Hello,

We run shops and a web store for FPV pilots and want a ready-built 5-inch deadcat FPV quadcopter: four rotors, with the front pair set so that the pilot's camera doesn't see the blades. Our customers fly freestyle and film from it. We expect to sell 2,000 a year.

It must weigh no more than 600 g without battery and fit a 350 x 300 mm case tray with its propellers on. It carries a six-cell pack (22.2 V, XT60 plug, up to 250 g) and an action camera of up to 160 g, whose foot has two 3 mm fingers on an M5 bolt. With both aboard, full thrust should be at least five times the weight, for 10 seconds at a time. The frame must take 17 N at each rotor.

The flight camera is 19 mm wide, with two M2 holes 5.6 mm apart in each side. It needs a view 130 degrees wide without a blade in it, and a tilt that can be set from 15 to 30 degrees. The video unit measures 32.5 x 30.5 x 14.5 mm and the satellite receiver 20 x 20 x 7 mm. Pilots like to change electronics, so please provide for boards with 30.5 mm and 20 mm square M3 patterns.

These craft crash. A pilot must be able to change a broken arm in the field with hand tools and no soldering, and we want to sell the spares. Expect dust, and landings in damp grass, but no flying in rain.

This is a mid-priced product: customers compare prices, but a craft that comes back broken costs us more than a slightly dearer one.

You are a precision machining and moulding works. We know that you don't cut carbon fibre and can't print soft plastics, so please plan without either.

Regards,
Purchasing

**Design reasoning**

## Loads

Sizes are in mm; x runs to the tail from the middle of the electronics stack. Four rotors at 17 N give 68 N. With pack and camera the craft weighs about 0.98 kg, so it can pull about 7 g. I reckon with 8, at which the 250 g pack presses with 20 N and the 160 g camera with 12.6 N. Crashes load it harder, but the brief gives no figure for them.

## Keeping the blades out of the picture

The propellers are 125 across. I compare layouts in plan, by the angle at which the lens first sees a front disc, with the camera at 35°, its worst tilt.

| Layout | Clear view | Result |
|---|---|---|
| Square, 229 diagonal | 79° | fails |
| Square, nose 30 longer | 128° | just fails, with a longer nose to break |
| Front motors back and wide | 145° | chosen |

The motors stand at (-44.5, ±93.7) and (93.5, ±89.2). Front and rear discs clear each other by 13, and the swept area is 312 x 263. The rotors' mean lies at x = 24.5, so the pack's middle lies behind the stack's, near x = 32.

## Arms without carbon

The rear arm is the worse: its motor is 107.7 from its stack screw, about 88 beyond the clamped root.

| Arm, 10.5 x 5.5 at the neck | Bend at 17 N | Verdict |
|---|---|---|
| Phenolic laminate, solid | about 3 | too soft |
| 7075, solid | 0.4 | heavy |
| 7075, pocketed underneath | under 0.8 | chosen |

The pocketed neck has a 1.2 skin and a second moment of 72 mm⁴. If it ran the whole way, 17 × 88³ / (3 × 71,700 × 72) = 0.75; the real arm widens toward the root. Stress stays below 65 MPa: 17 × 77.5 × 3.5 / 72 = 64 at the innermost pocket's end, even with the neck's section. The fourteen pockets save about 18 g over the set.

## Releasing one arm

A one-piece frame would be lighter at the joint, but one broken arm would scrap it. Instead, four arm roots lie in channels of a milled centre brace, between a 3 mm deck and a 3 mm clamp plate. Two M3 screws hold each arm. An open slot at the root passes the stack screw, so the arm slides outward. The arms stand 0.2 proud of the brace, so the screws clamp the arms and not the brace's walls.

Thrust levers on the root: 17 × 88 / 23 = 65 N at its inner end, which is small for M3 screws.

Deck and clamp plate are milled from 7075, like the arms. A phenolic deck would carry 28 of about 100 MPa beside an arm's outer nut and break before the arm, which carries 65 of about 500. In 7075 the deck carries 22 of about 500, so the arm goes first. The plates weigh 33 g more for it. The screws thread straight into the deck, as knurled nuts won't press into metal that hard.

## Rotor drive

Pushing 17 N through a 125 disc takes 408 W ideally (air at 24 m/s). With blades 60% efficient that is 680 W, or 0.22 N m at 30,000 rpm. A motor of 1850 rpm/V gives 5.2 mN m/A, so it needs about 42 A. The controller's 55 A gives 0.28 N m.

The propeller sits directly on the bell. The steel ring behind the magnets is 1.3 thick and carries about 1.7 T (1.2 × 2.35/1.3 × 6.5/8.2); a ring of 0.9 would be asked for 2.5 T and saturate. Two 4 x 9 x 4 bearings are pressed against one shoulder. Thrust passes from the shaft screw through a rubber preload ring into the lower bearing, so the rotor will rise slightly at full throttle.

A blade root 2.7 thick would carry an estimated 45 MPa at 35,000 rpm against a yield of 62. A thrown blade can injure, and a factor of 1.4 is thin for plastic, so the root is 3.9 thick, measured 11 from the axis. There the blade pulls with about 440 N on 29 mm², and thrust bends it with 163 N mm on a section modulus of 11.6 mm³: 440 / 29 + 163 / 11.6 = 29 MPa, a factor of about 2 on yield, without fatigue. The blade is thicker out to 38 from the axis, so that the stress doesn't just move outward.

## Current and heat

Four motors at 42 A draw nearly 170 A; the XT60 plug is sold as a 60 A part. Full throttle is therefore a burst. At nearly three times its rating the plug could melt and burn, so after 10 s the flight controller cuts the pack's current back to 60 A. That still leaves about half the thrust, (60 / 170)^(2/3). The speed controller's transistors press through silicone pads onto two aluminium shells that store the heat. I estimate a rise of about 30 K in 10 s at 55 A a motor. There is no fuse, since a blown one drops the craft; the controller limits current instead.

The flight controller sits above on silicone grommets, away from the motors' vibration. The deck has both board patterns.

## Two cameras on one nose

Two 7075 cage plates stand 20 apart, and soft inserts hold the 19 mm camera between them. Its lower screws are the pivot; the upper ones run in slots that stop it at 10° and 35°. Flight load on the 8 g camera is about 0.65 N. The clamped screws should hold that by friction, but they bear on the soft inserts without bushes, so their grip has to be measured after the plastic has crept. If the tilt slips, the inserts need a stiffer plastic.

The action camera's fork is bolted through the top plate to the same cage plates, so the laminate carries its load only across the 20 between them. Its screws tighten on metal bushes, because soft plastic alone would creep and let them loosen.

## Materials and processes

| Pieces | Material | Process | What it asks of the shape |
|---|---|---|---|
| Deck, clamp plate | 7075-T6 | milled from sheet, anodised | flat, rounded inner corners, threads masked |
| Top plate | phenolic laminate | milled from sheet | flat, rounded inner corners |
| Arms, cage plates | 7075-T6 | milled, anodised | pockets from one side |
| Brace, board shells | 6061-T6 | milled, anodised | threads masked |
| Standoffs | 7075-T6 | turned, anodised | round |
| Motor base, bell | 7075-T6 | turned, then milled, anodised | fits masked |
| Flux ring | mild steel | turned, painted | plain ring |
| Shaft | 420 stainless | turned, hardened, ground | |
| Feet, fork, inserts, holders, cradle, tail brackets | TPU | injection moulded | draft, except on gripping bores |
| Antenna mount | PA12 | powder printed | three slanted sockets, no mould |
| Propellers | PC | injection moulded | two hands |
| Wire covers | PC profile | sawn | constant section |
| Battery pads | rubber | moulded | |
| Boards | FR4 | etched, reflowed, varnished | |
| Thermal pads | silicone | cut from sheet | flat strips |

Soft parts could be printed at 2,000 a year, but not in this works, so they carry mould costs.

Bearings, magnets, stators, video unit, flight camera, antennas, receivers and fasteners are bought.

## Leads

Each motor's three wires run along the arm in a cover 7.6 wide inside. The battery leads rise through a 17.6 x 11 window in the top plate, which also passes the plug. Every signal lead from the flight controller has its own plug width, so the satellite receiver's 5 V plug can't enter the 9 V video socket.

## Assembly and service

Brace and arms go under the deck, then clamp plate and standoffs. Feet, motors and wire covers follow, then the two boards on their four screws. Holders slide down the standoffs, the cage goes on with its camera, and the top plate closes the frame. Fork, pads, strap and propellers come last.

To change an arm, take out four motor screws and two arm screws, slacken one stack screw and lift the wire cover. The motor stays soldered to its wires.

## Check against the brief

| Target | Verdict |
|---|---|
| 600 g without battery | to be weighed: about 570 g expected, 550 in the pieces (65 of it in deck and clamp plate) and 20 in leads and solder |
| 350 x 300 tray | met: 312 x 263 |
| 130° without blades | met: 145° at 35° tilt |
| Tilt 15 to 30° | met: 10 to 35° |
| 17 N a rotor | met: arms below 65 MPa; deck beside an arm's outer screw (65 + 17) × 5.5 / (13.4 × 3² / 6) = 22 MPa; both of about 500 |
| Pack load | met: 20 N midway between the top plate's standoffs gives 20 × 64.5 / 4 / (27 × 2² / 6) = 18 MPa, of about 100 |
| Action camera | its foot fits the 3.2 slots and M5 bolt; 12.6 N on the soft prongs is to be tested |
| Flight camera, video unit, satellite receiver | met: their seats are made for 19 with holes 5.6 apart, 32.5 x 30.5 x 14.5 and 20 x 20 x 7 |
| Thrust five times weight | to be tested: about 6.5 expected |
| 10 s at full throttle | to be tested |
| Arm change in the field | a 2 mm hex key, thread lock and tape, no soldering; time to be tested |
| Spares to sell | two kinds of arm, front and rear, each fits left and right |
| Both board patterns | met: M3 holes 30.5 and 20 apart in the deck |
| Dust, damp grass | to be tested: bearings are shielded, but motors and board cases aren't sealed, so the boards are varnished before their shells go on, with their sockets, solder pads, the barometer and the transistors' faces under the silicone pads masked; the joints are varnished once soldered |
| Mid-range price | not costed: moulds and milling have to be priced for 2,000 a year before release |

The weak spots stay open. The phenolic top plate will break sooner in a crash than carbon would; the buyer has yet to say whether it may be sold as a spare, or must be of 7075 too and weigh more. The plug runs above its continuous rating in bursts; its heat after 10 s has to be measured, and with it the pause that it needs before the next burst, which the flight controller must then enforce. The camera's rim stands level with the cage's chin, so a post between the plates still strikes it; the cage needs a guard across its chin, which isn't in the model yet. The propeller roots carry an estimated 29 MPa at 35,000 rpm against a yield of 62, and need a spin test with many run-ups, to cover fatigue. Their thickness may cost some thrust.

I won't release the craft before the spin test is passed and the plug's heat is measured.

design.py (build123d, millimetres) builds the pieces and their assembly, and ends with product, the parts list, where each made piece names the folder of its shop programs. Its other words: bodies: what moves as one, the first standing still; joins: how the copies of a body hold; joints: a tree, each at 0 in the pose drawn; holds_by: the pair that keeps a setting, or hand, or load; stops: copies that meet at the end of a range; cables: drawn only; order: each copy with the way it comes from, and how far; show: about six seconds of the product at work; carries: the load of its use; yearly: how many are made in a year; spec: the ratings, loads, sizes and flows of such a product; drives: what moves each axis; tools: tool points with their payload; balances: it walks, flies, swims or balances. Part 1 of 2:

FILE: design.py
"""5-inch deadcat FPV quadcopter. The nose points to -x, the left side to -y, and the origin lies under the stack."""

import math

from build123d import *


# ---- Frame
FRONT_MOTOR, REAR_MOTOR = (-44.5, 93.7), (93.5, 89.2)
STACK = 15.25  # half of the 30.5 x 30.5 M3 stack pattern; each arm's centre line runs through one of its screws
SMALL_STACK = 10  # half of the 20 x 20 pattern
ARM_Z, ARM_T, DECK_T, CLAMP_T, TOP_T, BRACE_FLOOR = 10, 5.5, 3, 3, 2, 1.5
LONG_POST, SHORT_POST, POST_D = 24, 19, 5.5
DECK_Z = ARM_Z + ARM_T
DECK_TOP = DECK_Z + DECK_T
BRACE_Z = ARM_Z - BRACE_FLOOR
CLAMP_Z = BRACE_Z - CLAMP_T
HEAD_SINK, HEAD_SINK_D = 1, 5.9  # screw heads in the clamp plate and under the motors
TOP_Z = DECK_TOP + LONG_POST
ROOF = TOP_Z + TOP_T
POST_Y = 13
NOSE_X, CHIN_X, FRONT_X, MID_X, REAR_X = -71.5, -71, -32.7, 31.8, 86.5
M3_CLEAR, M3_SINK, M2_CLEAR, M1_6_CLEAR = 3.2, 6.8, 2.2, 1.8
EDGE = 0.4  # chamfer on plates
ARM_W, ARM_NECK, ARM_ROOT, EAR, EAR_HALF = 12.6, 10.5, -3.5, 19.5, 8.2
ARM_SCREWS = (7, 14)  # along the arm from the stack screw
ARM_POCKET, ARM_RIB, ARM_SKIN, FRONT_POCKETS, REAR_POCKETS = (15.5, 7.3, 2.1), 1.5, 1.2, 3, 4  # underneath, to keep the metal arms light
ARM_PLAY, ARM_PROUD, BRACE_LAND = 0.1, 0.2, 7  # the arms stand proud of the brace, so that a thin sheet is clamped too
BRACE_SCREW_Y = 21
MOTOR_PCD = 16  # 16 x 16 motor mount: four M3, 16 between opposite holes
VIDEO_BAY_X, VIDEO_SLOT_X = 59.2, 57
POST_THREAD, POST_GROOVES, POST_GROOVE_W, POST_GROOVE_D = 7, (1.4, 3), 0.6, 5
COVER_W, COVER_H, COVER_WALL, COVER_R, COVER_FROM = 9, 4.8, 0.7, 1, 23
FRONT_COVER, REAR_COVER = 37, 56

# ---- Camera cage; outlines are (x, z), a third number is that corner's radius
CAGE_GAP, CAGE_T, CAGE_WEB = 20, 6, 2.5  # takes cameras 19 to 20 wide
CAGE_TAIL_Z, NOSE_THREAD = DECK_TOP + SHORT_POST, 6
CAGE_OUTLINE = [(-77.3, TOP_Z), (-86.2, 24), (-79.6, 19.6, 1.6), (-79, 15.8, 0.6), (-76.4, 15.8, 0.6), (-76.4, DECK_TOP, 1.1), (-65.8, DECK_TOP), (-65.8, 25, 1.6), (-57.7, 25.7),
                (-52.3, 35.9, 1.6), (-41.5, 35.9), (-39.6, CAGE_TAIL_Z, 1.6), (-29.7, CAGE_TAIL_Z, 0.6), (-29.7, TOP_Z, 0.6)]
CAGE_SLOT = [(-53.2, 37.4), (-41.8, 37.4), (-40, 39.2), (-41.8, 41)]
CAGE_RECESS = [(-73.6, 37.4), (-80.4, 23), (-78, 21.7), (-67.4, 21.7), (-67.4, 26.6), (-58.8, 27.3), *CAGE_SLOT, (-64.4, 41), (-68.3, 38)]
CAGE_WINDOW = [(-64.4, 41), (-65.6, 38.6), (-59.8, 37.6), (-55.4, 33.4), *CAGE_SLOT]
CAGE_OVAL, CAGE_EYE, CAGE_VENT = (-61.6, 30), (-63, 33.7), (-73.4, 22.9)
INSERT_OUTLINE = [(-73.2, 36.6), (-64.6, 33.6), (-65.4, 29.4), (-71, 23.9), (-79.3, 23.9)]
INSERT_PLUG = [(-73, 35.8), (-65.4, 33.2), (-66, 29.8), (-71.2, 24.9), (-78.1, 24.9)]
INSERT_FLANGE, INSERT_VENTS = 1, ((-67.9, 31.6), (-69.8, 29.2))
CAMERA_PIVOT, CAMERA_PITCH, CAMERA_W, LENS_D = (-73.8, 27.1), 5.6, 19, 14  # the camera hangs between the inserts, clear of the plates
CAMERA_TILT, CAMERA_TILTS = 22, (10, 35)

# ---- Motor 2406, 1850 rpm/V; heights from the face that stands on the arm
BELL_D, RING_Z, RING_TOP, RING_EDGE = 29.2, 4.8, 13, 0.15
RING_BORE = 26.6  # 1.3 of steel behind the magnets carries their flux under 1.7 T
STATOR_D, STATOR_H, STATOR_Z, STATOR_BORE, TEETH = 24, 6, 5.4, 11, 12
TOOTH_W, YOKE_R, SHOE_R = 2.6, 7, 11.2
COIL_ROOT_W, COIL_TIP_W = 3.7, 5.3  # across a wound tooth
AIR_GAP, MAGNETS, MAGNET_H, MAGNET_W, MAGNET_Z = 0.2, 14, 6.5, 4.7, 4.9
BASE_D, BASE_T, BASE_NECK, BASE_LEG = 21.4, 3.5, 12.4, 5.4
BEARING_D, BEARING_BORE, BEARING_W, BEARING_LAND = 9, 4, 4, 7.8  # 684ZZ
BEARING_Z = (2.3, 7.9)
JOURNAL = BEARING_BORE - 0.01  # the rotor slides out by hand
BASE_TOP = BEARING_Z[1] + BEARING_W
SHAFT_Z, SHAFT_TOP, SHAFT_SEAT, SHAFT_COLLAR, SHAFT_THREAD_Z = 1.5, 31, 5.2, 6.5, 21.5
SHAFT_HOLLOW, SHAFT_HOLLOW_DEPTH, SHAFT_TAP = 3, 6, 5
BELL_WEB_Z, BELL_RIM_TOP, BELL_TOP = 13.5, 14.7, 16.5
BELL_SEAT_D, BELL_RIM_BORE, SPOKES, SPOKE_W = 12, 26, 6, 1.4
GUARD_RIB, GUARD_TOP, GUARD_FORK = 1, 14.5, 9  # a forked rib in every second opening: its width, its top, and the radius at which it forks
SPIGOT_BORE, SPIGOT_Z = 24.8, MAGNET_Z + MAGNET_H  # the magnets stop on the bell's spigot
COMB_Z, COMB_GAP = SPIGOT_Z - 1.5, MAGNET_W + 0.1  # its fingers run on between them, so that it reaches 3.1 into the ring
LEDGE_Z = BELL_WEB_Z - 0.2  # the floor of the openings, where they run over the spigot
PRESS, RING_PRESS = 0.03, 0.05  # interference of the shaft and of the ring
# Propeller: 5 bore on an M5 shaft. Blade rows: radius, leading edge y and z, trailing edge y and z, thickness
HUB_D, HUB_H, HUB_BORE, BLADES, BLADE_LAND = 13.5, 6, 5.1, 3, 0.7
HUB_CORES, HUB_CORE_D, HUB_CORE_DEPTH = 6, 2, 4.5
HUB_CORE_R = (HUB_D + HUB_BORE) / 4
# The first row lies inside the hub, and flares both edges of the root into it
BLADE = [(4, 4.5, 4.2, -5.3, 0.8, 4.2), (11, 4.6, 5.9, -5.6, 0.8, 3.9), (18, 6.2, 6.6, -7.2, 0.5, 3), (28, 7.2, 6.7, -6.2, 0.6, 2.2), (38, 6.6, 6.2, -5.6, 1.5, 1.6),
         (48, 4.6, 5.5, -5.7, 2.3, 1.3), (55, 1.8, 4.8, -6.1, 2.7, 1.3), (59.5, -1.4, 4.1, -6.6, 2.9, 1.2), (62.1, -5, 3.4, -6.9, 3, 1.1)]
# name, axis, hand (1 turns anticlockwise from above), angle at which a blade stands
ROTORS = [("front left", (FRONT_MOTOR[0], -FRONT_MOTOR[1]), 1, 3.5), ("rear left", (REAR_MOTOR[0], -REAR_MOTOR[1]), -1, 41),
          ("front right", FRONT_MOTOR, -1, 85), ("rear right", REAR_MOTOR, 1, 111)]

# ---- Stack
BOARD_T, BOARD_HOLE = 1.6, 4
ESC_Z, ESC_BASE_H, ESC_LID_H = DECK_TOP + 0.5, 3, 3.2
ESC_BOARD_Z = ESC_Z + ESC_BASE_H
ESC_LID_Z = ESC_BOARD_Z + BOARD_T
ESC_TOP = ESC_LID_Z + ESC_LID_H
ESC_CASE = [(-21, 22.4), (-17.7, 22.4), (-14.6, 19.2, 3.2), (14.6, 19.2, 3.2), (17.7, 22.4), (21, 22.4)]
ESC_BOARD = [(-27.5, 7.5), (-20.8, 7.5), (-20.8, 22.4), (20.8, 22.4)]
ESC_ROOM = [(-20, 7), (-15.6, 7), (-15.6, 11.6), (-12.4, 11.6), (-12.4, 18.2), (12.4, 18.2), (12.4, 11.6), (15.6, 11.6), (15.6, 7), (20, 7)]
ESC_SCREWS = [(x, y) for x in (-18.3, 18.3) for y in (-9.6, 9.6)]
ESC_SCREW_SEAT, ESC_SCREW_SINK = 4.1, 2.1
ESC_RELIEF, ESC_CORNER = 0.6, (14.4, 7.6)  # the shells bear on their corners only, clear of the live copper
ESC_SKIN, FET_ROOM, FET_ROW_Y, FET_PITCH, THERMAL_T = 0.8, 1.6, 15, 3.9, 1  # transistors 0.75 to 0.85 high squeeze the pads by 15 to 25%
THERMAL_PAD = (23, 4.4, 1)
MOTOR_PAD, MOTOR_PAD_PITCH, MOTOR_PAD_Y = (3.6, 2), 4.8, 21  # 0.8 clear of the case
BATTERY_PAD, BATTERY_HOLE = (-24.3, 3.1), 3
FC_BOARD_Z, FC_HALF, FC_ARM, FC_SIDE = 33.2, 19, 11.8, 22
FC_Z, FC_EAR_Z, FC_SEAM, FC_BAR_TOP, FC_TOP, FC_SKIN = 30, 32.3, 34.3, 35.6, 39.8, 0.8
FC_NOTCH_X, FC_NOTCH_Y, FC_POST_Y = 8, 15.5, 17.8
FC_LID_Z = FC_SEAM + 0.2  # the seam stays open, so that a thin board is clamped too
FC_RELIEF = 0.4  # the shells' left walls stand clear of the board's live copper
FC_SCREWS = [(x, y) for x in (-9.9, 9.9) for y in (-20, 20)]
LAMPS, LAMP_SLOT, LAMP_DEPTH, FC_THREAD = (-4.8, -1.6, 1.6, 4.8), 1.2, 1.8, 3.6
USB_RELIEF = (13, 1.6)  # for the overmould of a USB-C plug
GROMMET_D, GROMMET_Z, GROMMET_H, STACK_NUT_H = 6, 30.8, 6.4, 4
SOCKET_DEPTH, SOCKET_H, PLUG_OUT = 4.2, 2.9, 2.2  # JST SH, 1.0 pitch
# ways, x of the mouth, y, on the board's top (1) or underside (-1)
ESC_SOCKET = (8, 20.2, 0, 1)
# Each lead has its own number of ways, and the satellite module's 5 V plug is too wide for the 9 V video socket beside it
FC_SOCKETS = {"esc": (8, 18.4, 0, -1), "video": (6, 18.4, -5.1, 1), "gps": (7, 18.4, 5.6, 1), "radio": (4, -18.4, -6.6, 1)}

# ---- Fittings
GRIP, SQUEEZE, DRAFT = 0.1, 0.2, 1  # how much a TPU seat is tight, a side, and how much TPU is squeezed endwise; seats that grip have no draft
SHUT_OFF = 3  # the lean of an opening's edges where the mould's halves shut on each other
SLEEVE_D, SLEEVE_BORE, SLIDING_BORE = 9.4, POST_D - 2 * GRIP, POST_D + 0.2
BUSH_D, BUSH_H = 4.5, 3  # a screw that passes through TPU comes up hard on a metal bush
FORK_T, FORK_BOLT, FORK_HALF, FORK_PRONG, FORK_SLOT = 3.6, (-51, 55.3), 9.7, 3, 3.2  # action camera mount: 3.2 slots, M5 bolt
FORK_FINGER_R, FORK_BORE, FORK_NUT, FORK_NUT_DEPTH = 7.8, 5.3, 8.2, 3  # for the camera's fingers, the bolt and an ISO 4032 M5 nut
FORK_NOSE = [(-68.6, 4.5, 6), (-76.6, 11.2, 2), (-76.6, 15.4), (-74.2, 17.4), (-65.8, 17.4), (-62.2, 14), (-43.4, 14), (-39.4, 17.4)]
FOOT_FLOOR, FOOT_WALL_TOP, FOOT_CAP_TOP, FOOT_CAP_X, FOOT_POCKET_H = BUSH_H + SQUEEZE, 15.4, 17, 12, ARM_T + 0.2
FOOT_RELIEF_D = 6
CAPACITOR_D, CAPACITOR_L, CAPACITOR_AT = 10, 20, (-50.5, 27.4)
LEAD_D, LEAD_PITCH, CAPACITOR_PAD = 0.6, 5, (-25.9, 6.3)
HOLDER_X, HOLDER_Y, COAX_WAY = (-39.6, -36), 12, (6.3, 19.8)
HOLDER_HUB_D, HOLDER_HUB_L = 13, 4.4  # grips the can over 8 in all
VIDEO_SIZE, VIDEO_X, VIDEO_Z = (30.5, 32.5, 14.5), 52, 22
CRADLE_SIZE, CRADLE_TOP, RAIL_TOP = (34, 36.6), 37.7, 21.4
LEAD_WAY_W = 16.6  # at the deck
VIDEO_PORT, PORT_ROOM = (6, 2.4), (13, 7)  # the USB-C socket's place on the unit, and room for a plug's 12.35 x 6.5 overmould
TAIL_Y, TAIL_T, BRACKET_TOP = 12.5, 4, 31.4
ANTENNA_MOUTH, ANTENNA_RISE, ANTENNA_SEAT, STALK_D = (101.8, 0, 46.3), 47, 10, 4
FERRULE_D, SOCKET_LIP, SOCKET_SLIT = 4.8, 1.2, 0.7  # the end of the stalk snaps in behind the lip
SPARE_MOUTH, SPARE_WAY = (98, 12, 43.4), (0.4, 0.65, 0.6)
GPS_AT, GPS_TILT, GPS_SIZE, GPS_SCREWS, GPS_SCREW_DEPTH = (120.6, 0, 32.5), 44, (20, 7), (-4, 7.9), 10
GPS_LIP, GPS_LIP_H, GPS_RAMP = 0.6, 1.8, 25
GPS_WINDOW_W, GPS_WINDOW_H = 9, 3.4
GPS_KEEL, GPS_PUSH_OUT, INSERT_HOLE = GPS_SCREW_DEPTH + 3.3, (11, 10), (4, 5.5)
DIPOLE_AT, DIPOLE_D, DIPOLE_HALF = (113.8, 17.1), 4.5, 75
RECEIVER_X = 76.5
PAD_T, PAD_RELIEF, PAD_PITCH, PAD_Y = 2, 0.4, 2.2, (5.3, 15.8)
FRONT_PAD, REAR_PAD = (4.5, 47, 8), (58, 44, 23)  # middle, length, length of the notch
STRAP_W, BUCKLE_BARS, BUCKLE_WIRE = 20, ((-23.5, 45), (-27.5, 55)), 1.6
PLUG_AT, PLUG_RISE, SHROUD_L, XT60_PITCH = (18.5, 1.2, 90.8), 15, 9, 7.2

UP = (Align.CENTER, Align.CENTER, Align.MIN)
DOWN = (Align.CENTER, Align.CENTER, Align.MAX)
SIDES = (-1, 1)
STACK_SCREWS = [(x * STACK, y * STACK) for x in SIDES for y in SIDES]


def outline(points, radius=0):
    """A flat face through the points, its corners rounded; a third number is that corner's own radius."""
    if sum(a[0] * b[1] - a[1] * b[0] for a, b in zip(points, points[1:] + points[:1])) < 0:
        points = points[::-1]
    spots, corners = [Vector(p[0], p[1]) for p in points], []
    for k, p in enumerate(spots):
        back, on = spots[k - 1] - p, spots[(k + 1) % len(spots)] - p
        half = math.radians(back.get_angle(on)) / 2
        cut = min((points[k][2] if len(points[k]) > 2 else radius) / math.tan(half), 0.48 * back.length, 0.48 * on.length)
        back, on = back.normalized(), on.normalized()
        corners.append((p + back * cut, p + (back + on).normalized() * cut * (1 - math.sin(half)) / math.cos(half), p + on * cut) if cut > 0.02 else (p,))
    with BuildSketch() as face:
        with BuildLine():
            for corner, following in zip(corners, corners[1:] + corners[:1]):
                if len(corner) == 3:
                    ThreePointArc(*corner)
                Line(corner[-1], following[0])
        make_face()
    return face.sketch


def both_sides(half):
    return half + [(p[0], -p[1], *p[2:]) for p in reversed(half)]


def both_ends(half):
    return half + [(-p[0], *p[1:]) for p in reversed(half)]


def pairs(*xs, y=POST_Y):
    return [(x, side * y) for x in xs for side in SIDES]


def at_height(points, z, flip=False):
    return [Pos(x, y, z) * Rot(X=180 * flip) for x, y in points]


def side_plane(y):
    """The x-z plane at y; it faces -y."""
    return Plane.XZ.offset(-y)


def arm_length(motor):
    return math.hypot(abs(motor[0]) - STACK, abs(motor[1]) - STACK)


def arm_place(motor):
    """The arm's own frame: its origin on the stack screw, x toward the motor."""
    x, y = (math.copysign(STACK, v) for v in motor)
    return Pos(x, y) * Rot(Z=math.degrees(math.atan2(motor[1] - y, motor[0] - x)))


def on_arm(motor, along, across=0):
    p = (arm_place(motor) * Pos(along, across)).position
    return p.X, p.Y


MOTORS = [rotor[1] for rotor in ROTORS]
ARM_HOLES = [on_arm(motor, along) for motor in MOTORS for along in ARM_SCREWS]
MOTOR_HOLES = [(MOTOR_PCD / 2 * math.cos(math.radians(a)), MOTOR_PCD / 2 * math.sin(math.radians(a))) for a in (45, -45, 135, -135)]
CLAMP_SCREWS = ARM_HOLES + STACK_SCREWS  # all twelve thread into the deck
SMALL_STACK_HOLES = [(x * SMALL_STACK, y * SMALL_STACK) for x in SIDES for y in SIDES]
EARS = [on_arm(FRONT_MOTOR, EAR, EAR_HALF), on_arm(FRONT_MOTOR, EAR, -EAR_HALF), (-9, 25, 4), (10, 25, 4), on_arm(REAR_MOTOR, EAR, EAR_HALF), on_arm(REAR_MOTOR, EAR, -EAR_HALF)]


def break_top_edge(part, size=EDGE):
    chamfer(part.faces().sort_by(Axis.Z)[-1].outer_wire().edges(), size)


# 17 N of thrust bends a rear arm 0.5 and a front one 0.2


def arm_pad(length):
    """Half of the motor pad's outline, for an arm of that length."""
    return [(length + x, y, r) for x, y, r in ((-13, 6.8, 6), (-8.4, 9.7, 3), (-3.4, 9.7, 3), (0, 8.4, 2), (3.4, 9.7, 3), (8.4, 9.7, 3), (11.5, 7, 3), (18.6, 2.6, 2))]


def arm_pockets(length, count):
    """The middles of the pockets, from the motor inward."""
    return [(length - 11 - ARM_POCKET[0] / 2 - k * (ARM_POCKET[0] + ARM_RIB), 0) for k in range(count)]


def arm(length, pockets):
    slot = M3_CLEAR / 2 + 0.1
    with BuildPart() as part:
        with BuildSketch():
            add(outline(both_sides([(slot, slot, slot), (ARM_ROOT, slot, 0.6), (ARM_ROOT, ARM_W / 2, 2.2), (EAR + 2, ARM_W / 2, 20), (length - 21, ARM_NECK / 2, 20), *arm_pad(length)])))
        extrude(amount=ARM_T)
        break_top_edge(part)
        with BuildSketch():
            with Locations(*arm_pockets(length, pockets)):
                RectangleRounded(*ARM_POCKET)
        extrude(amount=ARM_T - ARM_SKIN, mode=Mode.SUBTRACT)
        with Locations(*[(along, 0) for along in ARM_SCREWS], *[(length + x, y) for x, y in MOTOR_HOLES]):
            Hole(M3_CLEAR / 2)
        with Locations(*[(length + x, y) for x, y in MOTOR_HOLES[2:]]):
            Cylinder(HEAD_SINK_D / 2, HEAD_SINK, align=UP, mode=Mode.SUBTRACT)
        with Locations((length, 0)):
            Hole(4)  # relief for the shaft screw
        with Locations((length + 13, 0)):
            Hole(3)
    return part.part


def make_front_arm():
    return arm(arm_length(FRONT_MOTOR), FRONT_POCKETS)


def make_rear_arm():
    return arm(arm_length(REAR_MOTOR), REAR_POCKETS)


def hexagon(across_corners, radius=1.1):
    return outline([(across_corners / 2 * math.cos(k * math.pi / 3), across_corners / 2 * math.sin(k * math.pi / 3)) for k in range(6)], radius)


def make_deck():
    bay = [VIDEO_BAY_X + side * STACK for side in SIDES]
    bumps = [(x + dx, y) for x in bay for dx, y in ((-4, 16.5), (-1.7, 18.9), (1.7, 18.9), (4, 16.5))]
    half = [(-70.5, 5, 5), (-75.3, 10), (-75.3, 15), (-73.4, 17), (-66, 17), (-63, 14.2), (-41, 14.2), (-38, 17), (-29.6, 17, 3), (-27.6, 23, 5), *EARS,
            (33.5, 16.5), *bumps, (89, 16.5), (91, 14), (90.4, 10), (84, 5.5, 3)]
    with BuildPart() as part:
        with BuildSketch():
            add(outline(both_sides(half), 1.6))
        extrude(amount=DECK_T)
        break_top_edge(part)
        with BuildSketch():  # lightening cut-outs
            add(hexagon(13, 2))
            with Locations((-44, 0), (-36.5, 0), (39, 0), *pairs(45.5, y=3.8)):
                add(hexagon(6.2))
            with Locations(*pairs(-41, y=7.2)):
                SlotOverall(11, 3.6)
            with Locations(*pairs(59.5, y=3.8)):
                SlotOverall(17, 4.6)
            with Locations(*pairs(VIDEO_SLOT_X - SMALL_STACK, VIDEO_SLOT_X + SMALL_STACK, y=SMALL_STACK)):
                SlotOverall(6, 2.3)  # adjustable 20 x 20 M2 video mount
        extrude(amount=DECK_T, mode=Mode.SUBTRACT)
        with Locations(*SMALL_STACK_HOLES, *pairs(CHIN_X, FRONT_X, MID_X, REAR_X), *pairs(*bay, y=STACK)):
            Hole(M3_CLEAR / 2)
        with Locations(*CLAMP_SCREWS):
            Hole(1.5)
        with Locations(Plane.XY.offset(DECK_T)):
            with Locations(*pairs(0, y=BRACE_SCREW_Y)):
                CounterSinkHole(M3_CLEAR / 2, M3_SINK / 2, counter_sink_angle=90)
    return part.part


def make_clamp_plate():
    tips = [on_arm(motor, EAR - 1, across) for motor in (FRONT_MOTOR, REAR_MOTOR) for across in (4.6, -4.6)]
    half = [(-19.5, 11, 4), *tips[:2], (-10.5, 17, 4), (10, 17, 4), *tips[2:], (19.5, 11.5, 4)]
    with BuildPart() as part:
        with BuildSketch():
            add(outline(both_sides(half), 3))
            add(hexagon(13, 2), mode=Mode.SUBTRACT)
        extrude(amount=CLAMP_T)
        with Locations(*SMALL_STACK_HOLES):
            Hole(M3_CLEAR / 2)
        with Locations(*at_height(CLAMP_SCREWS, 0, True)):
            CounterBoreHole(M3_CLEAR / 2, HEAD_SINK_D / 2, HEAD_SINK)
    return part.part


def arm_channel(motor, reach=EAR + 2):
    wall, end = ARM_W / 2 + ARM_PLAY, ARM_ROOT - ARM_PLAY
    return outline([on_arm(motor, reach, wall), (*on_arm(motor, end, wall), 2.1), (*on_arm(motor, end, -wall), 2.1), on_arm(motor, reach, -wall)])


def make_brace():
    # One plate whose four channels take the arms' roots
    with BuildPart() as part:
        with BuildSketch():
            add(outline(both_sides([(-25.5, 11, 4), *EARS, (26.5, 13, 4)]), 0.8))
            with Locations((-16.4, 0), (0, 0), (16.8, 0)):
                RectangleRounded(13, 14, 2.1, mode=Mode.SUBTRACT)
            with Locations(*pairs(0, y=13.4)):
                RectangleRounded(13, 7, 2.1, mode=Mode.SUBTRACT)
        extrude(amount=BRACE_FLOOR + ARM_T - ARM_PROUD)
        chamfer(part.faces().sort_by(Axis.Z)[0].outer_wire().edges(), EDGE)
        with Locations(*pairs(0, y=BRACE_SCREW_Y)):
            Cylinder(BRACE_LAND / 2, BRACE_FLOOR + ARM_T, align=UP)
        with BuildSketch(Plane.XY.offset(BRACE_FLOOR)):
            for motor in MOTORS:
                add(arm_channel(motor))
        extrude(amount=ARM_T, mode=Mode.SUBTRACT)
        with Locations(*CLAMP_SCREWS, *SMALL_STACK_HOLES):
            Hole(M3_CLEAR / 2)
        with Locations(*pairs(0, y=BRACE_SCREW_Y)):
            Hole(1.5)
    return part.part


def lead_window():
    """The battery plug passes through it."""
    return outline(both_sides([(-37.1, 5.5), (-19.5, 5.5)]), 2)


def make_top_plate():
    half = [*FORK_NOSE, (-28.6, 17.4), (-26, 16), (23.4, 16), (26, 17.4), (37.4, 17.4), (40.3, 16), (76.4, 16), (79.2, 17.4), (88.8, 17.4), (91, 14.4), (90.2, 10), (84, 5.6, 3), (80.4, 4.2)]
    with BuildPart() as part:
        with BuildSketch():
            add(outline(both_sides(half), 1.6))
        extrude(amount=TOP_T)
        break_top_edge(part)
        extrude(lead_window(), amount=TOP_T, mode=Mode.SUBTRACT)
        chamfer(part.faces().sort_by(Axis.Z)[-1].inner_wires()[0].edges(), EDGE)
        with BuildSketch():
            with Locations((32.6, 0), (39.7, 0), (46.6, 0)):
                add(hexagon(5.6))
            with Locations(*pairs(REAR_PAD[0] + 2.5, y=5.2)):
                SlotOverall(20, 4.2)
            with Locations((-9, 0), (4.5, 0), (18, 0)):
                SlotOverall(10, 5)
            with Locations(*pairs(-53, y=5)):
                SlotOverall(18, 5)
        extrude(amount=TOP_T, mode=Mode.SUBTRACT)
        with Locations(*pairs(NOSE_X, FRONT_X)):
            Hole(M3_CLEAR / 2)
        with Locations(*[(x, y, TOP_T) for x, y in pairs(MID_X, REAR_X)]):
            CounterSinkHole(M3_CLEAR / 2, M3_SINK / 2, counter_sink_angle=90)
    return part.part


def standoff(length):
    with BuildPart() as part:
        Cylinder(POST_D / 2, length, align=UP)
        chamfer(part.edges().filter_by(GeomType.CIRCLE), 0.2)
        with BuildSketch(Plane.XZ):
            with Locations(*[(POST_D / 2, z) for at in POST_GROOVES for z in (at, length - at)]):
                Rectangle(POST_D - POST_GROOVE_D, POST_GROOVE_W)
        revolve(axis=Axis.Z, mode=Mode.SUBTRACT)
        Hole(1.25)
        with Locations((0, 0, POST_THREAD / 2), (0, 0, length - POST_THREAD / 2)):
            Cylinder(1.5, POST_THREAD, mode=Mode.SUBTRACT)
    return part.part


def make_long_standoff():
    return standoff(LONG_POST)


def make_short_standoff():
    return standoff(SHORT_POST)


def wire_cover(length):
    with BuildPart() as part:
        with BuildSketch(Plane.YZ):
            RectangleRounded(COVER_W, COVER_H, COVER_R)
            RectangleRounded(COVER_W - 2 * COVER_WALL, COVER_H - 2 * COVER_WALL, COVER_R - COVER_WALL, mode=Mode.SUBTRACT)
        extrude(amount=length)
    return part.part


def make_front_wire_cover():
    return wire_cover(FRONT_COVER)


def make_rear_wire_cover():
    return wire_cover(REAR_COVER)


# ---- Camera cage


def make_left_cage_plate():
    inner, outer = -CAGE_GAP / 2, -CAGE_GAP / 2 - CAGE_T
    with BuildPart() as part:
        with BuildSketch(side_plane(inner)):
            add(outline(CAGE_OUTLINE, 1.2))
        extrude(amount=CAGE_T)
        chamfer(part.faces().sort_by(Axis.Y)[0].outer_wire().edges(), EDGE)
        with BuildSketch(side_plane(outer)):
            add(outline(CAGE_RECESS, 1.1))
        extrude(amount=CAGE_WEB - CAGE_T, mode=Mode.SUBTRACT)
        with BuildSketch(side_plane(inner)):
            add(outline(CAGE_WINDOW, 1.1))
            add(outline(INSERT_PLUG, 1.6))
            with Locations(CAGE_OVAL):
                SlotOverall(5.6, 3.6)
            with Locations(CAGE_VENT):
                SlotOverall(9, 2.1)
            with Locations(CAGE_EYE):
                Circle(0.9)
        extrude(amount=CAGE_T, mode=Mode.SUBTRACT)
        with Locations((NOSE_X, -POST_Y, TOP_Z)):
            Cylinder(1.5, NOSE_THREAD, align=DOWN, mode=Mode.SUBTRACT)
            Cylinder(1.25, NOSE_THREAD + 3, align=DOWN, mode=Mode.SUBTRACT)
        with Locations((CHIN_X, -POST_Y, DECK_TOP)):
            Cylinder(1.5, CAGE_VENT[1] - DECK_TOP, align=UP, mode=Mode.SUBTRACT)
        with Locations((FRONT_X, -POST_Y)):
            Hole(M3_CLEAR / 2, depth=ROOF)
    return part.part


def make_right_cage_plate():
    return mirror(make_left_cage_plate(), Plane.XZ)


def camera_screw(tilt):
    """Where the upper camera screw stands at that tilt, as (x, z)."""
    return CAMERA_PIVOT[0] + CAMERA_PITCH * math.sin(math.radians(tilt)), CAMERA_PIVOT[1] + CAMERA_PITCH * math.cos(math.radians(tilt))


def insert_holes():
    """The pivot, the slot for the upper screw and two vents, as (x, z)."""
    low, high = CAMERA_TILTS
    with BuildSketch() as holes:
        with BuildLine(mode=Mode.PRIVATE) as path:
            ThreePointArc(camera_screw(low + 1), camera_screw((low + high) / 2), camera_screw(high - 1))
        SlotArc(path.edge(), M2_CLEAR)
        with Locations(CAMERA_PIVOT):
            Circle(M2_CLEAR / 2)
        with Locations(*INSERT_VENTS):
            SlotOverall(2.6, 1, rotation=-30)
    return holes.sketch


def make_left_camera_insert():
    """The plug passes through the plate and presses on the camera."""
    shoulder = side_plane(-CAGE_GAP / 2 - CAGE_WEB)
    with BuildPart() as part:
        with BuildSketch(shoulder):
            add(outline(INSERT_PLUG, 1.6))
            offset(amount=GRIP)
        extrude(amount=(CAMERA_W - CAGE_GAP) / 2 - CAGE_WEB - GRIP)
        with BuildSketch(shoulder):
            add(outline(INSERT_OUTLINE, 2.2))
        extrude(amount=INSERT_FLANGE)
        chamfer(part.faces().sort_by(Axis.Y)[0].edges(), 0.3)
        extrude(shoulder * insert_holes(), amount=CAGE_T, both=True, mode=Mode.SUBTRACT)
    return part.part


def make_right_camera_insert():
    return mirror(make_left_camera_insert(), Plane.XZ)


def make_camera():
    """Level, looking along -x, its origin on the lower pair of screws."""
    front = Plane((0, 0, CAMERA_PITCH / 2), x_dir=(0, 1, 0), z_dir=(-1, 0, 0))
    with BuildPart() as part:
        with BuildSketch(front.offset(-6)):
            RectangleRounded(CAMERA_W, 19, 3)
        extrude(amount=10.5)
        chamfer(part.faces().sort_by(Axis.X)[-1].edges(), 1.2)
        with BuildSketch(front.offset(4.5)):
            Circle(8.6)
        extrude(amount=2.2)
        with BuildSketch(front.offset(6.7)):
            RectangleRounded(19.4, 17.6, 5.5)
            RectangleRounded(7, 19.4, 1)
        extrude(amount=3.2)
        with Locations(front.offset(9.9)):
            Cylinder(8.6, 0.9, align=UP)
        with Locations(front.offset(10.8)):
            Cylinder(LENS_D / 2, 1.2, align=DOWN, mode=Mode.SUBTRACT)
        with Locations(*[(0, side * (CAMERA_W / 2 - 1.75), z) for side in SIDES for z in (0, CAMERA_PITCH)]):
            Cylinder(1, 3.5, rotation=(90, 0, 0), mode=Mode.SUBTRACT)
    return part.part


def make_lens():
    with BuildPart() as part:
        with BuildSketch(Plane.XZ):
            add(outline([(0, 0), (LENS_D / 2, 0), (LENS_D / 2, 0.7), (5.8, 0.7), (5.6, 0.3), (2.2, 0.5), (1.8, 1), (0, 1.1)]))
        revolve(axis=Axis.Z)
    return part.part


# ---- Motor


def base_outside():
    """The base's outside as (radius, z), from the top down; the stator is bonded on the spigot."""
    spigot = STATOR_BORE / 2 - 0.02
    return [(spigot - 0.3, BASE_TOP), (spigot, BASE_TOP - 0.3), (spigot, STATOR_Z), (BASE_NECK / 2, STATOR_Z), (BASE_NECK / 2, BASE_T), (BASE_D / 2, BASE_T), (BASE_D / 2, 0)]


def base_seats():
    """The lower and the upper bearing seat as (radius, z), each from its mouth."""
    seat = BEARING_D / 2 - 0.005
    return [[(seat + 0.3, mouth), (seat, mouth + way * 0.3), (seat, floor), (BEARING_LAND / 2, floor)] for mouth, floor, way in ((0, BEARING_Z[0] + BEARING_W, 1), (BASE_TOP, BEARING_Z[1], -1))]


def base_scallops():
    """The gaps between the four legs; the wires leave through one."""
    with BuildSketch() as gaps:
        with PolarLocations(0, 4):
            add(outline(both_sides([(x, x - BASE_LEG / math.sqrt(2), 2.1) for x in (6.6, 13)])))
    return gaps.sketch


def make_motor_base():
    lower, upper = base_seats()
    with BuildPart() as part:
        with BuildSketch(Plane.XZ):
            add(outline(base_outside() + lower + upper[::-1]))
        revolve(axis=Axis.Z)
        extrude(base_scallops(), amount=BASE_T, mode=Mode.SUBTRACT)
        with Locations(*MOTOR_HOLES):
            Cylinder(1.5, BASE_T, align=UP, mode=Mode.SUBTRACT)
    return part.part


def make_stator_core():
    with BuildPart() as part:
        with BuildSketch():
            Circle(STATOR_D / 2)
            Circle(SHOE_R, mode=Mode.SUBTRACT)
            with PolarLocations(SHOE_R, TEETH, start_angle=180 / TEETH):
                Rectangle(3, 1.4, mode=Mode.SUBTRACT)
            with PolarLocations((YOKE_R + SHOE_R) / 2, TEETH):
                Rectangle(SHOE_R - YOKE_R + 0.6, TOOTH_W)
            Circle(YOKE_R)
            Circle(STATOR_BORE / 2, mode=Mode.SUBTRACT)
        extrude(amount=STATOR_H)
    return part.part


def make_winding():
    """Twelve coils in three phases, and the ring of their links underneath."""
    with BuildPart() as coil:
        with BuildSketch(Plane.YZ.offset(YOKE_R + 0.3)):
            RectangleRounded(COIL_ROOT_W, STATOR_H + 1.8, 1.4)
        with BuildSketch(Plane.YZ.offset(SHOE_R - 0.4)):
            RectangleRounded(COIL_TIP_W, STATOR_H + 2.4, 2)
        loft()
        with BuildSketch(Plane.YZ):
            Rectangle(TOOTH_W, STATOR_H)
        extrude(amount=SHOE_R, mode=Mode.SUBTRACT)
    with BuildPart() as part:
        with Locations((0, 0, STATOR_H / 2)):
            with PolarLocations(0, TEETH):
                add(coil.part)
        with BuildSketch(Plane.XY.offset(-1.1)):
            Circle(9.8)
            Circle(8.2, mode=Mode.SUBTRACT)
        extrude(amount=0.7)
    return part.part


def ring(outer, inner, height, edge=0):
    with BuildPart() as part:
        Cylinder(outer / 2, height, align=UP)
        Hole(inner / 2)
        if edge:
            chamfer(part.edges().filter_by(GeomType.CIRCLE), edge)
    return part.part


def make_bearing_inner():
    return ring(5.6, BEARING_BORE, BEARING_W)


def make_bearing_outer():
    with BuildPart() as part:
        Cylinder(BEARING_D / 2, BEARING_W, align=UP)
        Hole(2.9)
        with Locations((0, 0, 0), (0, 0, BEARING_W)):
            Cylinder(BEARING_LAND / 2, 0.6, mode=Mode.SUBTRACT)
    return part.part


def shaft_profile():
    """The shaft's outside as (radius, z), from its lower end."""
    journal, seat, collar = JOURNAL / 2, (SHAFT_SEAT + PRESS) / 2, SHAFT_COLLAR / 2
    return [(journal - 0.2, SHAFT_Z), (journal, SHAFT_Z + 0.2), (journal, BASE_TOP), (2.7, BASE_TOP), (collar, BASE_TOP + 0.5), (collar, BELL_WEB_Z), (seat, BELL_WEB_Z),
            (seat, BELL_TOP - 0.6), (2.5, BELL_TOP - 0.2), (2.5, SHAFT_TOP - 0.5), (2, SHAFT_TOP)]


def make_shaft():
    with BuildPart() as part:
        with BuildSketch(Plane.XZ):
            add(outline([(0, SHAFT_Z), *shaft_profile(), (0, SHAFT_TOP)]))
        revolve(axis=Axis.Z)
        with Locations((0, 0, SHAFT_TOP)):
            Cylinder(SHAFT_HOLLOW / 2, SHAFT_HOLLOW_DEPTH, align=DOWN, mode=Mode.SUBTRACT)
        with Locations((0, 0, SHAFT_Z)):
            Cylinder(1.25, SHAFT_TAP, align=UP, mode=Mode.SUBTRACT)
            Cylinder(1.025, SHAFT_TAP + 1.5, align=UP, mode=Mode.SUBTRACT)
    return part.part


def bell_window():
    """One of the openings between two spokes, about +x."""
    with BuildSketch() as window:
        Circle(BELL_RIM_BORE / 2 - 0.1)
        Circle(BELL_SEAT_D / 2 + 0.3, mode=Mode.SUBTRACT)
        apex = SPOKE_W / 2 / math.sin(math.pi / SPOKES)
        add(outline([(apex, 0), *both_sides([(apex + 20, 20 * math.tan(math.pi / SPOKES))])]), mode=Mode.INTERSECT)
        fillet(window.vertices(), 1.1)
    return window.sketch


def guard_openings():
    """What a forked rib leaves of the opening about +x: a gap on each side of its stem, and one between its branches."""
    hub, rim = BELL_SEAT_D / 2 + 0.3, BELL_RIM_BORE / 2 - 0.1
    root, tip = ((Rot(Z=180 / SPOKES) * Pos(r, -SPOKE_W / 2)).position for r in (hub, rim - 0.2))
    fork = Vector(GUARD_FORK, GUARD_RIB / 2)
    branch = (tip - fork).normalized()
    crotch = fork.X + (GUARD_RIB - fork.Y * branch.X) / branch.Y
    with BuildSketch() as openings:
        Circle(rim)
        add(outline([(crotch, 0), *both_sides([(crotch + rim * branch.X, rim * branch.Y)])]), mode=Mode.INTERSECT)
        fillet(openings.vertices(), 0.8)
        for side in SIDES:
            add(outline([(p.X, side * p.Y) for p in (Vector(hub, fork.Y), fork, tip, root)], 0.8))
    return openings.sketch


def make_bell():
    spigot = (RING_BORE + RING_PRESS) / 2
    with BuildPart() as part:
        with BuildSketch(Plane.XZ):
            add(outline([(SHAFT_SEAT / 2, BELL_WEB_Z), (SPIGOT_BORE / 2, BELL_WEB_Z), (SPIGOT_BORE / 2, COMB_Z), (spigot - 0.2, COMB_Z), (spigot, COMB_Z + 0.2), (spigot, RING_TOP),
                         (BELL_D / 2, RING_TOP), (BELL_D / 2, BELL_RIM_TOP - 0.5), (BELL_D / 2 - 0.5, BELL_RIM_TOP), (BELL_RIM_BORE / 2, BELL_RIM_TOP), (BELL_SEAT_D / 2, BELL_TOP), (SHAFT_SEAT / 2, BELL_TOP)]))
        revolve(axis=Axis.Z)
        with BuildSketch(Plane.XY.offset(COMB_Z)):
            with PolarLocations(spigot, MAGNETS):
                Rectangle(3.4, COMB_GAP)
        extrude(amount=SPIGOT_Z - COMB_Z, mode=Mode.SUBTRACT)
        for opening, z, start in ((bell_window(), LEDGE_Z, 360 / SPOKES), (bell_window(), GUARD_TOP, 0), (guard_openings(), LEDGE_Z, 0)):
            with BuildSketch(Plane.XY.offset(z)):
                with PolarLocations(0, SPOKES // 2, start_angle=start):
                    add(opening)
            extrude(amount=BELL_TOP, mode=Mode.SUBTRACT)
    return part.part


def make_flux_ring():
    return ring(BELL_D, RING_BORE, RING_TOP - RING_Z, RING_EDGE)


def make_magnet():
    with BuildPart() as part:
        with BuildSketch():
            Circle(RING_BORE / 2 - 0.02)
            Circle(STATOR_D / 2 + AIR_GAP, mode=Mode.SUBTRACT)
            Rectangle(RING_BORE, MAGNET_W, align=(Align.MIN, Align.CENTER), mode=Mode.INTERSECT)
        extrude(amount=MAGNET_H)
    return part.part


def camber(row, share, hand):
    """The blade's mean line at that share of the chord from the leading edge."""
    r, y0, z0, y1, z1, _ = row
    return Vector(r, hand * (y0 + (y1 - y0) * share), z0 + (z1 - z0) * share + 0.16 * (y0 - y1) * share * (1 - share))


def blade_section(row, hand):
    shares = ((0, 0), (0.12, 0.65), (0.35, 1), (0.7, 0.7), (1, 0))
    top, under = ([camber(row, share, hand) + Vector(0, 0, way * (BLADE_LAND + (row[5] - BLADE_LAND) * full) / 2) for share, full in shares] for way in (1, -1))
    along = [share for share, _ in shares]
    return Face(Wire([Edge.make_spline(top, parameters=along), Edge.make_line(top[-1], under[-1]), Edge.make_spline(under, parameters=along), Edge.make_line(under[0], top[0])]))


def propeller(hand):
    with BuildPart() as blade:
        loft([blade_section(row, hand) for row in BLADE])
    with BuildPart() as part:
        Cone(HUB_D / 2, HUB_D / 2 - 0.1, HUB_H, align=UP, rotation=(0, 0, 60))
        with PolarLocations(0, BLADES):
            add(blade.part)
        Hole(HUB_BORE / 2)
        with PolarLocations(HUB_CORE_R, HUB_CORES, start_angle=180 / HUB_CORES):
            Cone(HUB_CORE_D / 2, HUB_CORE_D / 2 - 0.08, HUB_CORE_DEPTH, align=UP, mode=Mode.SUBTRACT)
    return part.part


def make_propeller_ccw():
    return propeller(1)


def make_propeller_cw():
    return propeller(-1)


# ---- Stack


def make_esc_board():
    with BuildPart() as part:
        with BuildSketch():
            add(outline(both_sides(ESC_BOARD), 1))
        extrude(amount=BOARD_T)
        with Locations(*STACK_SCREWS):
            Hole(M3_CLEAR / 2)
        with Locations(*ESC_SCREWS):
            Hole(M2_CLEAR / 2)
        with Locations(*pairs(BATTERY_PAD[0], y=BATTERY_PAD[1])):
            Hole(BATTERY_HOLE / 2)  # the 12 AWG leads are soldered through
    return part.part


def esc_middle():
    return outline(both_sides(ESC_ROOM[:3] + ESC_ROOM[-3:]), 1.6)


def esc_relief():
    x, y = ESC_CORNER
    return outline(both_sides(both_ends([(-26, y), (-x, y), (-x, 26)])))


def esc_shell(height):
    """A heat-sink shell with its open face on z = 0: a deep middle, and a land over each row of transistors."""
    with BuildPart() as part:
        with BuildSketch():
            add(outline(both_sides(ESC_CASE), 1.2))
        extrude(amount=height)
        break_top_edge(part)
        with BuildSketch():
            add(outline(both_sides(ESC_ROOM), 1.6))
        extrude(amount=FET_ROOM, mode=Mode.SUBTRACT)
        extrude(esc_middle(), amount=height - ESC_SKIN, mode=Mode.SUBTRACT)
        extrude(esc_relief(), amount=ESC_RELIEF, mode=Mode.SUBTRACT)
        with Locations(*STACK_SCREWS):
            Hole(M3_CLEAR / 2)
    return part.part


def esc_socket_notch():
    x, y = ESC_SOCKET[1] - SOCKET_DEPTH - 0.6, ESC_SOCKET[0] / 2 + 1.5
    return outline(both_sides([(x, y), (x + 9, y)]), 1.6)


def make_esc_lid():
    with BuildPart() as part:
        add(esc_shell(ESC_LID_H))
        extrude(esc_socket_notch(), amount=ESC_LID_H, mode=Mode.SUBTRACT)
        with Locations(*ESC_SCREWS):
            Hole(1)
    return part.part


def make_esc_base():
    with BuildPart() as part:
        add(esc_shell(ESC_BASE_H))
        with Locations(*[(x, y, ESC_BASE_H) for x, y in ESC_SCREWS]):
            CounterBoreHole(M2_CLEAR / 2, ESC_SCREW_SEAT / 2, ESC_SCREW_SINK)
    return part.part


def make_thermal_pad():
    with BuildPart() as part:
        with BuildSketch():
            RectangleRounded(*THERMAL_PAD)
        extrude(amount=THERMAL_T)
    return part.part


FC_BOARD = both_sides(both_ends([(-FC_HALF, FC_HALF, 3), (-FC_ARM - 0.3, FC_HALF, 0.5), (-FC_ARM - 0.3, FC_POST_Y - 0.2, 0.5), (-FC_NOTCH_X + 0.6, FC_POST_Y - 0.2, 0.5), (-FC_NOTCH_X + 0.6, FC_HALF, 1)]))


def make_fc_board():
    with BuildPart() as part:
        extrude(outline(FC_BOARD), amount=BOARD_T)
        with Locations(*STACK_SCREWS):
            Hole(BOARD_HOLE / 2)
    return part.part


def cross(x, y, arm, radius):
    return outline(both_sides(both_ends([(-x, arm), (-arm, arm, 1.6), (-arm, y)])), radius)


def fc_board_seat():
    """Where both shells are cut back for the board: all but the side walls and the four posts."""
    return outline(both_sides(both_ends([(-FC_HALF - 3, FC_POST_Y, 0), (-FC_NOTCH_X, FC_POST_Y, 0), (-FC_NOTCH_X, FC_HALF + 0.2, 1.1)])))


def fc_relief():
    """Across the left walls of both shells, where vias and tracks pass under them."""
    return outline(both_ends([(-FC_ARM - 2, 3 - FC_ARM), (-FC_ARM - 2, -FC_NOTCH_Y - 0.5)]), 1.1)


def fc_base_room():
    return outline(both_sides(both_ends([(-FC_ARM - 3, FC_ARM - 1), (1 - FC_ARM, FC_ARM - 1), (1 - FC_ARM, FC_POST_Y - 1.3), (1.2 - FC_NOTCH_X, FC_POST_Y - 1.3), (1.2 - FC_NOTCH_X, FC_HALF + 0.2)])), 1.1)


def fc_ears():
    with BuildSketch() as ears:
        with Locations(*[(math.copysign(FC_NOTCH_X + 3.5, x), math.copysign(FC_POST_Y + 3.5, y)) for x, y in FC_SCREWS]):
            RectangleRounded(7, 7, 1.1)
    return ears.sketch

def make_fc_base():
    """Heights from the board's underside. The side walls rise past the board's edge to the seam."""
    floor, ear, seam = (z - FC_BOARD_Z for z in (FC_Z, FC_EAR_Z, FC_SEAM))
    with BuildPart() as part:
        with BuildSketch(Plane.XY.offset(floor)):
            RectangleRounded(2 * FC_ARM, 2 * FC_SIDE, 1.2)
        extrude(amount=seam - floor)
        extrude(fc_board_seat(), amount=seam, mode=Mode.SUBTRACT)
        extrude(fc_base_room(), amount=floor + FC_SKIN, mode=Mode.SUBTRACT)
        extrude(fc_relief(), amount=-FC_RELIEF, mode=Mode.SUBTRACT)
        extrude(Plane.XY.offset(floor) * fc_ears(), amount=ear - floor, mode=Mode.SUBTRACT)
        with BuildSketch(side_plane(-FC_SIDE)):
            with Locations(*[(x, seam) for x in LAMPS]):
                SlotOverall(2 * LAMP_DEPTH, LAMP_SLOT, rotation=90)
        extrude(amount=-4, mode=Mode.SUBTRACT)
        with Locations((0, FC_SIDE, seam)):
            Box(USB_RELIEF[0], 8, USB_RELIEF[1], align=DOWN, mode=Mode.SUBTRACT)
        with Locations(*FC_SCREWS):
            Hole(M1_6_CLEAR / 2)
    return part.part


def fc_lid_room():
    with BuildSketch() as room:
        add(cross(FC_HALF + 3, FC_NOTCH_Y - 1, FC_ARM - 1, 1.6))
        with Locations((0, FC_NOTCH_Y)):
            RectangleRounded(11, 8, 1.6)
    return room.sketch


def fc_notch(side, window=False):
    """The notch in the lid's side; the window is the part of it that lies over the board."""
    return outline(both_ends([(-FC_NOTCH_X, side * FC_NOTCH_Y), (-FC_NOTCH_X, side * (FC_HALF + 0.2 if window else FC_SIDE + 2))]), 1.1)


def make_fc_lid():
    """Heights from the board's upper face. The left notch bares the solder pads, the right one the USB socket."""
    seam, bar, top = (z - FC_BOARD_Z - BOARD_T for z in (FC_LID_Z, FC_BAR_TOP, FC_TOP))
    with BuildPart() as part:
        extrude(Plane.XY.offset(seam) * cross(FC_HALF, FC_SIDE, FC_ARM, 1.2), amount=top - seam)
        break_top_edge(part)
        extrude(fc_board_seat(), amount=seam, mode=Mode.SUBTRACT)
        extrude(fc_lid_room(), amount=top - FC_SKIN, mode=Mode.SUBTRACT)
        extrude(fc_relief(), amount=FC_RELIEF, mode=Mode.SUBTRACT)
        extrude(fc_notch(1), amount=top, both=True, mode=Mode.SUBTRACT)
        extrude(fc_notch(-1, window=True), amount=top, both=True, mode=Mode.SUBTRACT)
        extrude(Plane.XY.offset(bar) * fc_notch(-1), amount=top, mode=Mode.SUBTRACT)
        with Locations(*[(x, y, seam) for x, y in FC_SCREWS]):
            Cylinder(0.8, FC_THREAD, align=UP, mode=Mode.SUBTRACT)
            Cylinder(0.625, FC_THREAD + 0.6, align=UP, mode=Mode.SUBTRACT)
    return part.part


def make_grommet():
    with BuildPart() as part:
        add(ring(GROMMET_D, 3, GROMMET_H, 0.3))
        with BuildSketch(Plane.XY.offset(FC_BOARD_Z - GROMMET_Z)):
            Circle(GROMMET_D)
            Circle(BOARD_HOLE / 2, mode=Mode.SUBTRACT)
        extrude(amount=BOARD_T, mode=Mode.SUBTRACT)
    return part.part


def socket(ways):
    """JST SH side-entry socket: its mouth on x = 0, open to +x."""
    with BuildPart() as part:
        Box(SOCKET_DEPTH, ways + 2, SOCKET_H, align=(Align.MAX, Align.CENTER, Align.MIN))
        with Locations((0, 0, 0.5)):
            Box(3, ways + 0.6, 1.9, align=(Align.MAX, Align.CENTER, Align.MIN), mode=Mode.SUBTRACT)
    return part.part


def plug(ways):
    with BuildPart() as part:
        Box(PLUG_OUT, ways + 1.6, SOCKET_H - 0.2, align=(Align.MIN, Align.CENTER, Align.MIN))
        with Locations((0, 0, 0.5)):
            Box(2.8, ways + 0.64, 1.9, align=(Align.MAX, Align.CENTER, Align.MIN))
    return part.part


def socket_place(which, board_z):
    _, x, y, face = which
    return Pos(x, y, board_z + BOARD_T * (face > 0)) * Rot(Z=0 if x > 0 else 180) * Rot(X=0 if face > 0 else 180)


def make_capacitor():
    """From the can's closed end along +x; its leads are bent down onto the board."""
    pad_x, pad_z = CAPACITOR_PAD[0] - CAPACITOR_AT[0], ESC_LID_Z + LEAD_D / 2 - CAPACITOR_AT[1]
    with BuildPart() as part:
        with Locations(Plane.YZ):
            Cylinder(CAPACITOR_D / 2, CAPACITOR_L, align=UP)
        fillet(part.edges().filter_by(GeomType.CIRCLE), 0.6)
        for side in SIDES:
            with BuildLine() as lead:
                FilletPolyline((CAPACITOR_L - 1, side * LEAD_PITCH / 2, 0), (CAPACITOR_L + 0.8, side * LEAD_PITCH / 2, 0), (pad_x - 1.6, side * CAPACITOR_PAD[1], pad_z),
                               (pad_x + 0.8, side * CAPACITOR_PAD[1], pad_z), radius=0.8)
            with BuildSketch(Plane(lead.line @ 0, z_dir=(1, 0, 0))):
                Circle(LEAD_D / 2)
            sweep()
    return part.part




def foot_pocket(start=-5):
    return outline(both_sides([(start, 9.9), (8.5, 9.9, 3), (11.7, 7.2, 3), (18.8, 2.8, 2)]))


def foot_relief():
    """The notch in the floor, under the shaft's screw."""
    with BuildPart() as relief:
        with BuildSketch(Plane.XY.offset(ARM_Z)):
            Circle(FOOT_RELIEF_D / 2)
        extrude(amount=-ARM_Z, taper=-SHUT_OFF)
    return relief.part


def make_foot():
    """x runs out along the arm from the motor's axis."""
    sole = ARM_Z - FOOT_FLOOR
    with BuildPart() as part:
        with BuildSketch(Plane.XY.offset(sole)):
            add(outline(both_sides([(0.5, 11.2, 0.8), (3, 11.6, 3), (8.8, 11.6, 3), (12.8, 8.7, 3), (20.4, 3.8, 3)])))
        extrude(amount=FOOT_CAP_TOP - sole, taper=DRAFT)
        break_top_edge(part)
        with BuildSketch(Plane.XY.offset(sole)):
            add(outline(both_sides([(4, 8.6, 2), (12.2, 8.2, 3), (19.9, 3.5, 3)])))
        with BuildSketch():
            add(outline(both_sides([(11, 2.8, 0.6), (13.4, 2.6, 0.6), (14.8, 1.8, 0.6)])))
        loft()
        with Locations((FOOT_CAP_X, 0, FOOT_WALL_TOP)):
            Box(30, 30, 5, align=(Align.MAX, Align.CENTER, Align.MIN), mode=Mode.SUBTRACT)
        extrude(Plane.XY.offset(ARM_Z) * foot_pocket(), amount=FOOT_POCKET_H, mode=Mode.SUBTRACT)
        with Locations(*MOTOR_HOLES[:2]):
            Cylinder(BUSH_D / 2 - GRIP, ARM_Z, align=UP, mode=Mode.SUBTRACT)
            Cone(3.2, 3.1, sole, align=UP, mode=Mode.SUBTRACT)
        add(foot_relief(), mode=Mode.SUBTRACT)
    return part.part


def fork_plane(y):
    """On the fork's bolt at y, facing -y; heights from the top plate."""
    return Plane((FORK_BOLT[0], y, FORK_BOLT[1] - ROOF), x_dir=(1, 0, 0), z_dir=(0, -1, 0))


def make_camera_fork():
    x, top = FORK_BOLT[0], FORK_BOLT[1] - ROOF + 5.6
    with BuildPart() as prongs:
        with BuildSketch(side_plane(0)):
            with Locations((x, 0)):
                add(outline(both_ends([(-9.6, FORK_T), (-4.4, top, 3)])))
        extrude(amount=POST_Y, both=True)
        with BuildSketch(Plane.YZ.offset(x)):
            add(outline(both_ends([(-FORK_HALF - 2.4, FORK_T), (-FORK_HALF - 0.2, FORK_T + 0.6, 2.5), (-FORK_HALF, top - 0.4), (0.8 - FORK_HALF, top + 0.4)])))
        extrude(amount=POST_Y, both=True, mode=Mode.INTERSECT)
    with BuildPart() as part:
        with BuildSketch():
            add(outline(both_sides([*FORK_NOSE, (-30.4, 17.4), (-28.2, 15.2), (-28.6, 10.4), (-33.5, 5.2), (-37.6, 4.7, 0.6)]), 1.2))
        extrude(amount=FORK_T, taper=DRAFT)
        break_top_edge(part)
        add(prongs.part)
        for side in SIDES:
            with BuildSketch(fork_plane(side * (FORK_PRONG + FORK_SLOT) / 2)):
                Circle(FORK_FINGER_R)
                with Locations((0, FORK_T + ROOF - FORK_BOLT[1])):
                    Rectangle(2 * POST_Y, top, align=(Align.CENTER, Align.MIN))
            extrude(amount=FORK_SLOT / 2, both=True, mode=Mode.SUBTRACT)
        with BuildSketch(fork_plane(0)):
            Circle(FORK_BORE / 2)
        extrude(amount=POST_Y, both=True, mode=Mode.SUBTRACT)
        for depth, flare in ((FORK_NUT_DEPTH, -DRAFT), (0.5, -45)):  # the nut's pocket and its lead-in
            with BuildSketch(fork_plane(depth - FORK_HALF)):
                RegularPolygon(FORK_NUT / 2, 6, major_radius=False)
            extrude(amount=depth + 0.3, taper=flare, mode=Mode.SUBTRACT)
        with Locations(*at_height(pairs(NOSE_X, FRONT_X), FORK_T)):
            CounterBoreHole(BUSH_D / 2 - GRIP, HEAD_SINK_D / 2, FORK_T - BUSH_H - SQUEEZE)
    return part.part


def holder_plane():
    """On the rear face of the holder's wall, z along the capacitor; heights from the deck."""
    return Plane((HOLDER_X[1], 0, CAPACITOR_AT[1] - DECK_TOP), x_dir=(0, 1, 0), z_dir=(1, 0, 0))


def coax_notch():  # open below, since the lead has its plugs on
    with BuildPart() as notch:
        with BuildSketch(Plane.YZ.offset(HOLDER_X[1])):
            with Locations((COAX_WAY[0], 0)):
                SlotOverall(2 * (COAX_WAY[1] - DECK_TOP) + 2.6, 2.6, rotation=90)
        extrude(amount=5, both=True)
    return notch.part


def make_capacitor_holder():
    """Two collars on the front standoffs, and the wall and hub that grip the capacitor. Heights from the deck."""
    with BuildPart() as part:
        with BuildSketch():
            with Locations((sum(HOLDER_X) / 2, 0)):
                RectangleRounded(HOLDER_X[1] - HOLDER_X[0], 2 * HOLDER_Y, 0.8)
        extrude(amount=SHORT_POST - 0.4, taper=DRAFT / 2)
        break_top_edge(part)
        with BuildSketch():
            add(outline(both_sides([(HOLDER_X[0] + 0.1, HOLDER_Y - 0.4), (FRONT_X - 3.4, POST_Y + 2.6), (FRONT_X, POST_Y), (FRONT_X - 1, 8)])))
        extrude(amount=4, taper=DRAFT)
        with Locations(*pairs(FRONT_X)):
            Cone(SLEEVE_D / 2 - 0.15, SLEEVE_D / 2 - 0.25, 4, align=UP)
        with Locations(holder_plane().offset(-1)):
            Cone(HOLDER_HUB_D / 2, HOLDER_HUB_D / 2 - 0.1, HOLDER_HUB_L + 1, align=UP)
            Cylinder(CAPACITOR_D / 2 - GRIP, CAPACITOR_L, mode=Mode.SUBTRACT)
        add(coax_notch(), mode=Mode.SUBTRACT)
        with Locations(*pairs(FRONT_X)):
            Hole(SLEEVE_BORE / 2)
    return part.part


def lead_way(height):
    """The leads' way through both end walls of the cradle; at its top it is as long as the cradle."""
    with BuildPart() as way:
        with BuildSketch():
            with Locations((VIDEO_X, 0)):
                Rectangle(CRADLE_SIZE[0] + 2 * height * math.tan(math.radians(SHUT_OFF)), LEAD_WAY_W)
        extrude(amount=height, taper=SHUT_OFF)
        fillet(way.faces().sort_by(Axis.Z)[-1].edges().filter_by(Axis.X), 2)
    return way.part


def cradle_room():
    """What the cradle leaves free from below: the unit's room, which narrows until it grips, and the ways for the leads. Heights from the deck."""
    length, width, height = VIDEO_SIZE
    ceiling = VIDEO_Z - DECK_TOP + height - SQUEEZE
    with BuildPart() as room:
        with BuildSketch():
            with Locations((VIDEO_X, 0)):
                RectangleRounded(length + GRIP, width + GRIP, 1)
        extrude(amount=ceiling, taper=DRAFT / 2)
        add(lead_way(ceiling - 1))
    return room.part


def cradle_window(side):
    """As (x, z). On the left its sill dips to let a USB-C plug seat without folding the wall back."""
    with BuildSketch() as window:
        with Locations((VIDEO_X, 11.2)):
            RectangleRounded(22.2, 13, 1)
        if side < 0:
            with Locations((VIDEO_X + VIDEO_PORT[0], VIDEO_Z - DECK_TOP + VIDEO_PORT[1])):
                RectangleRounded(*PORT_ROOM, 1)
    return window.sketch
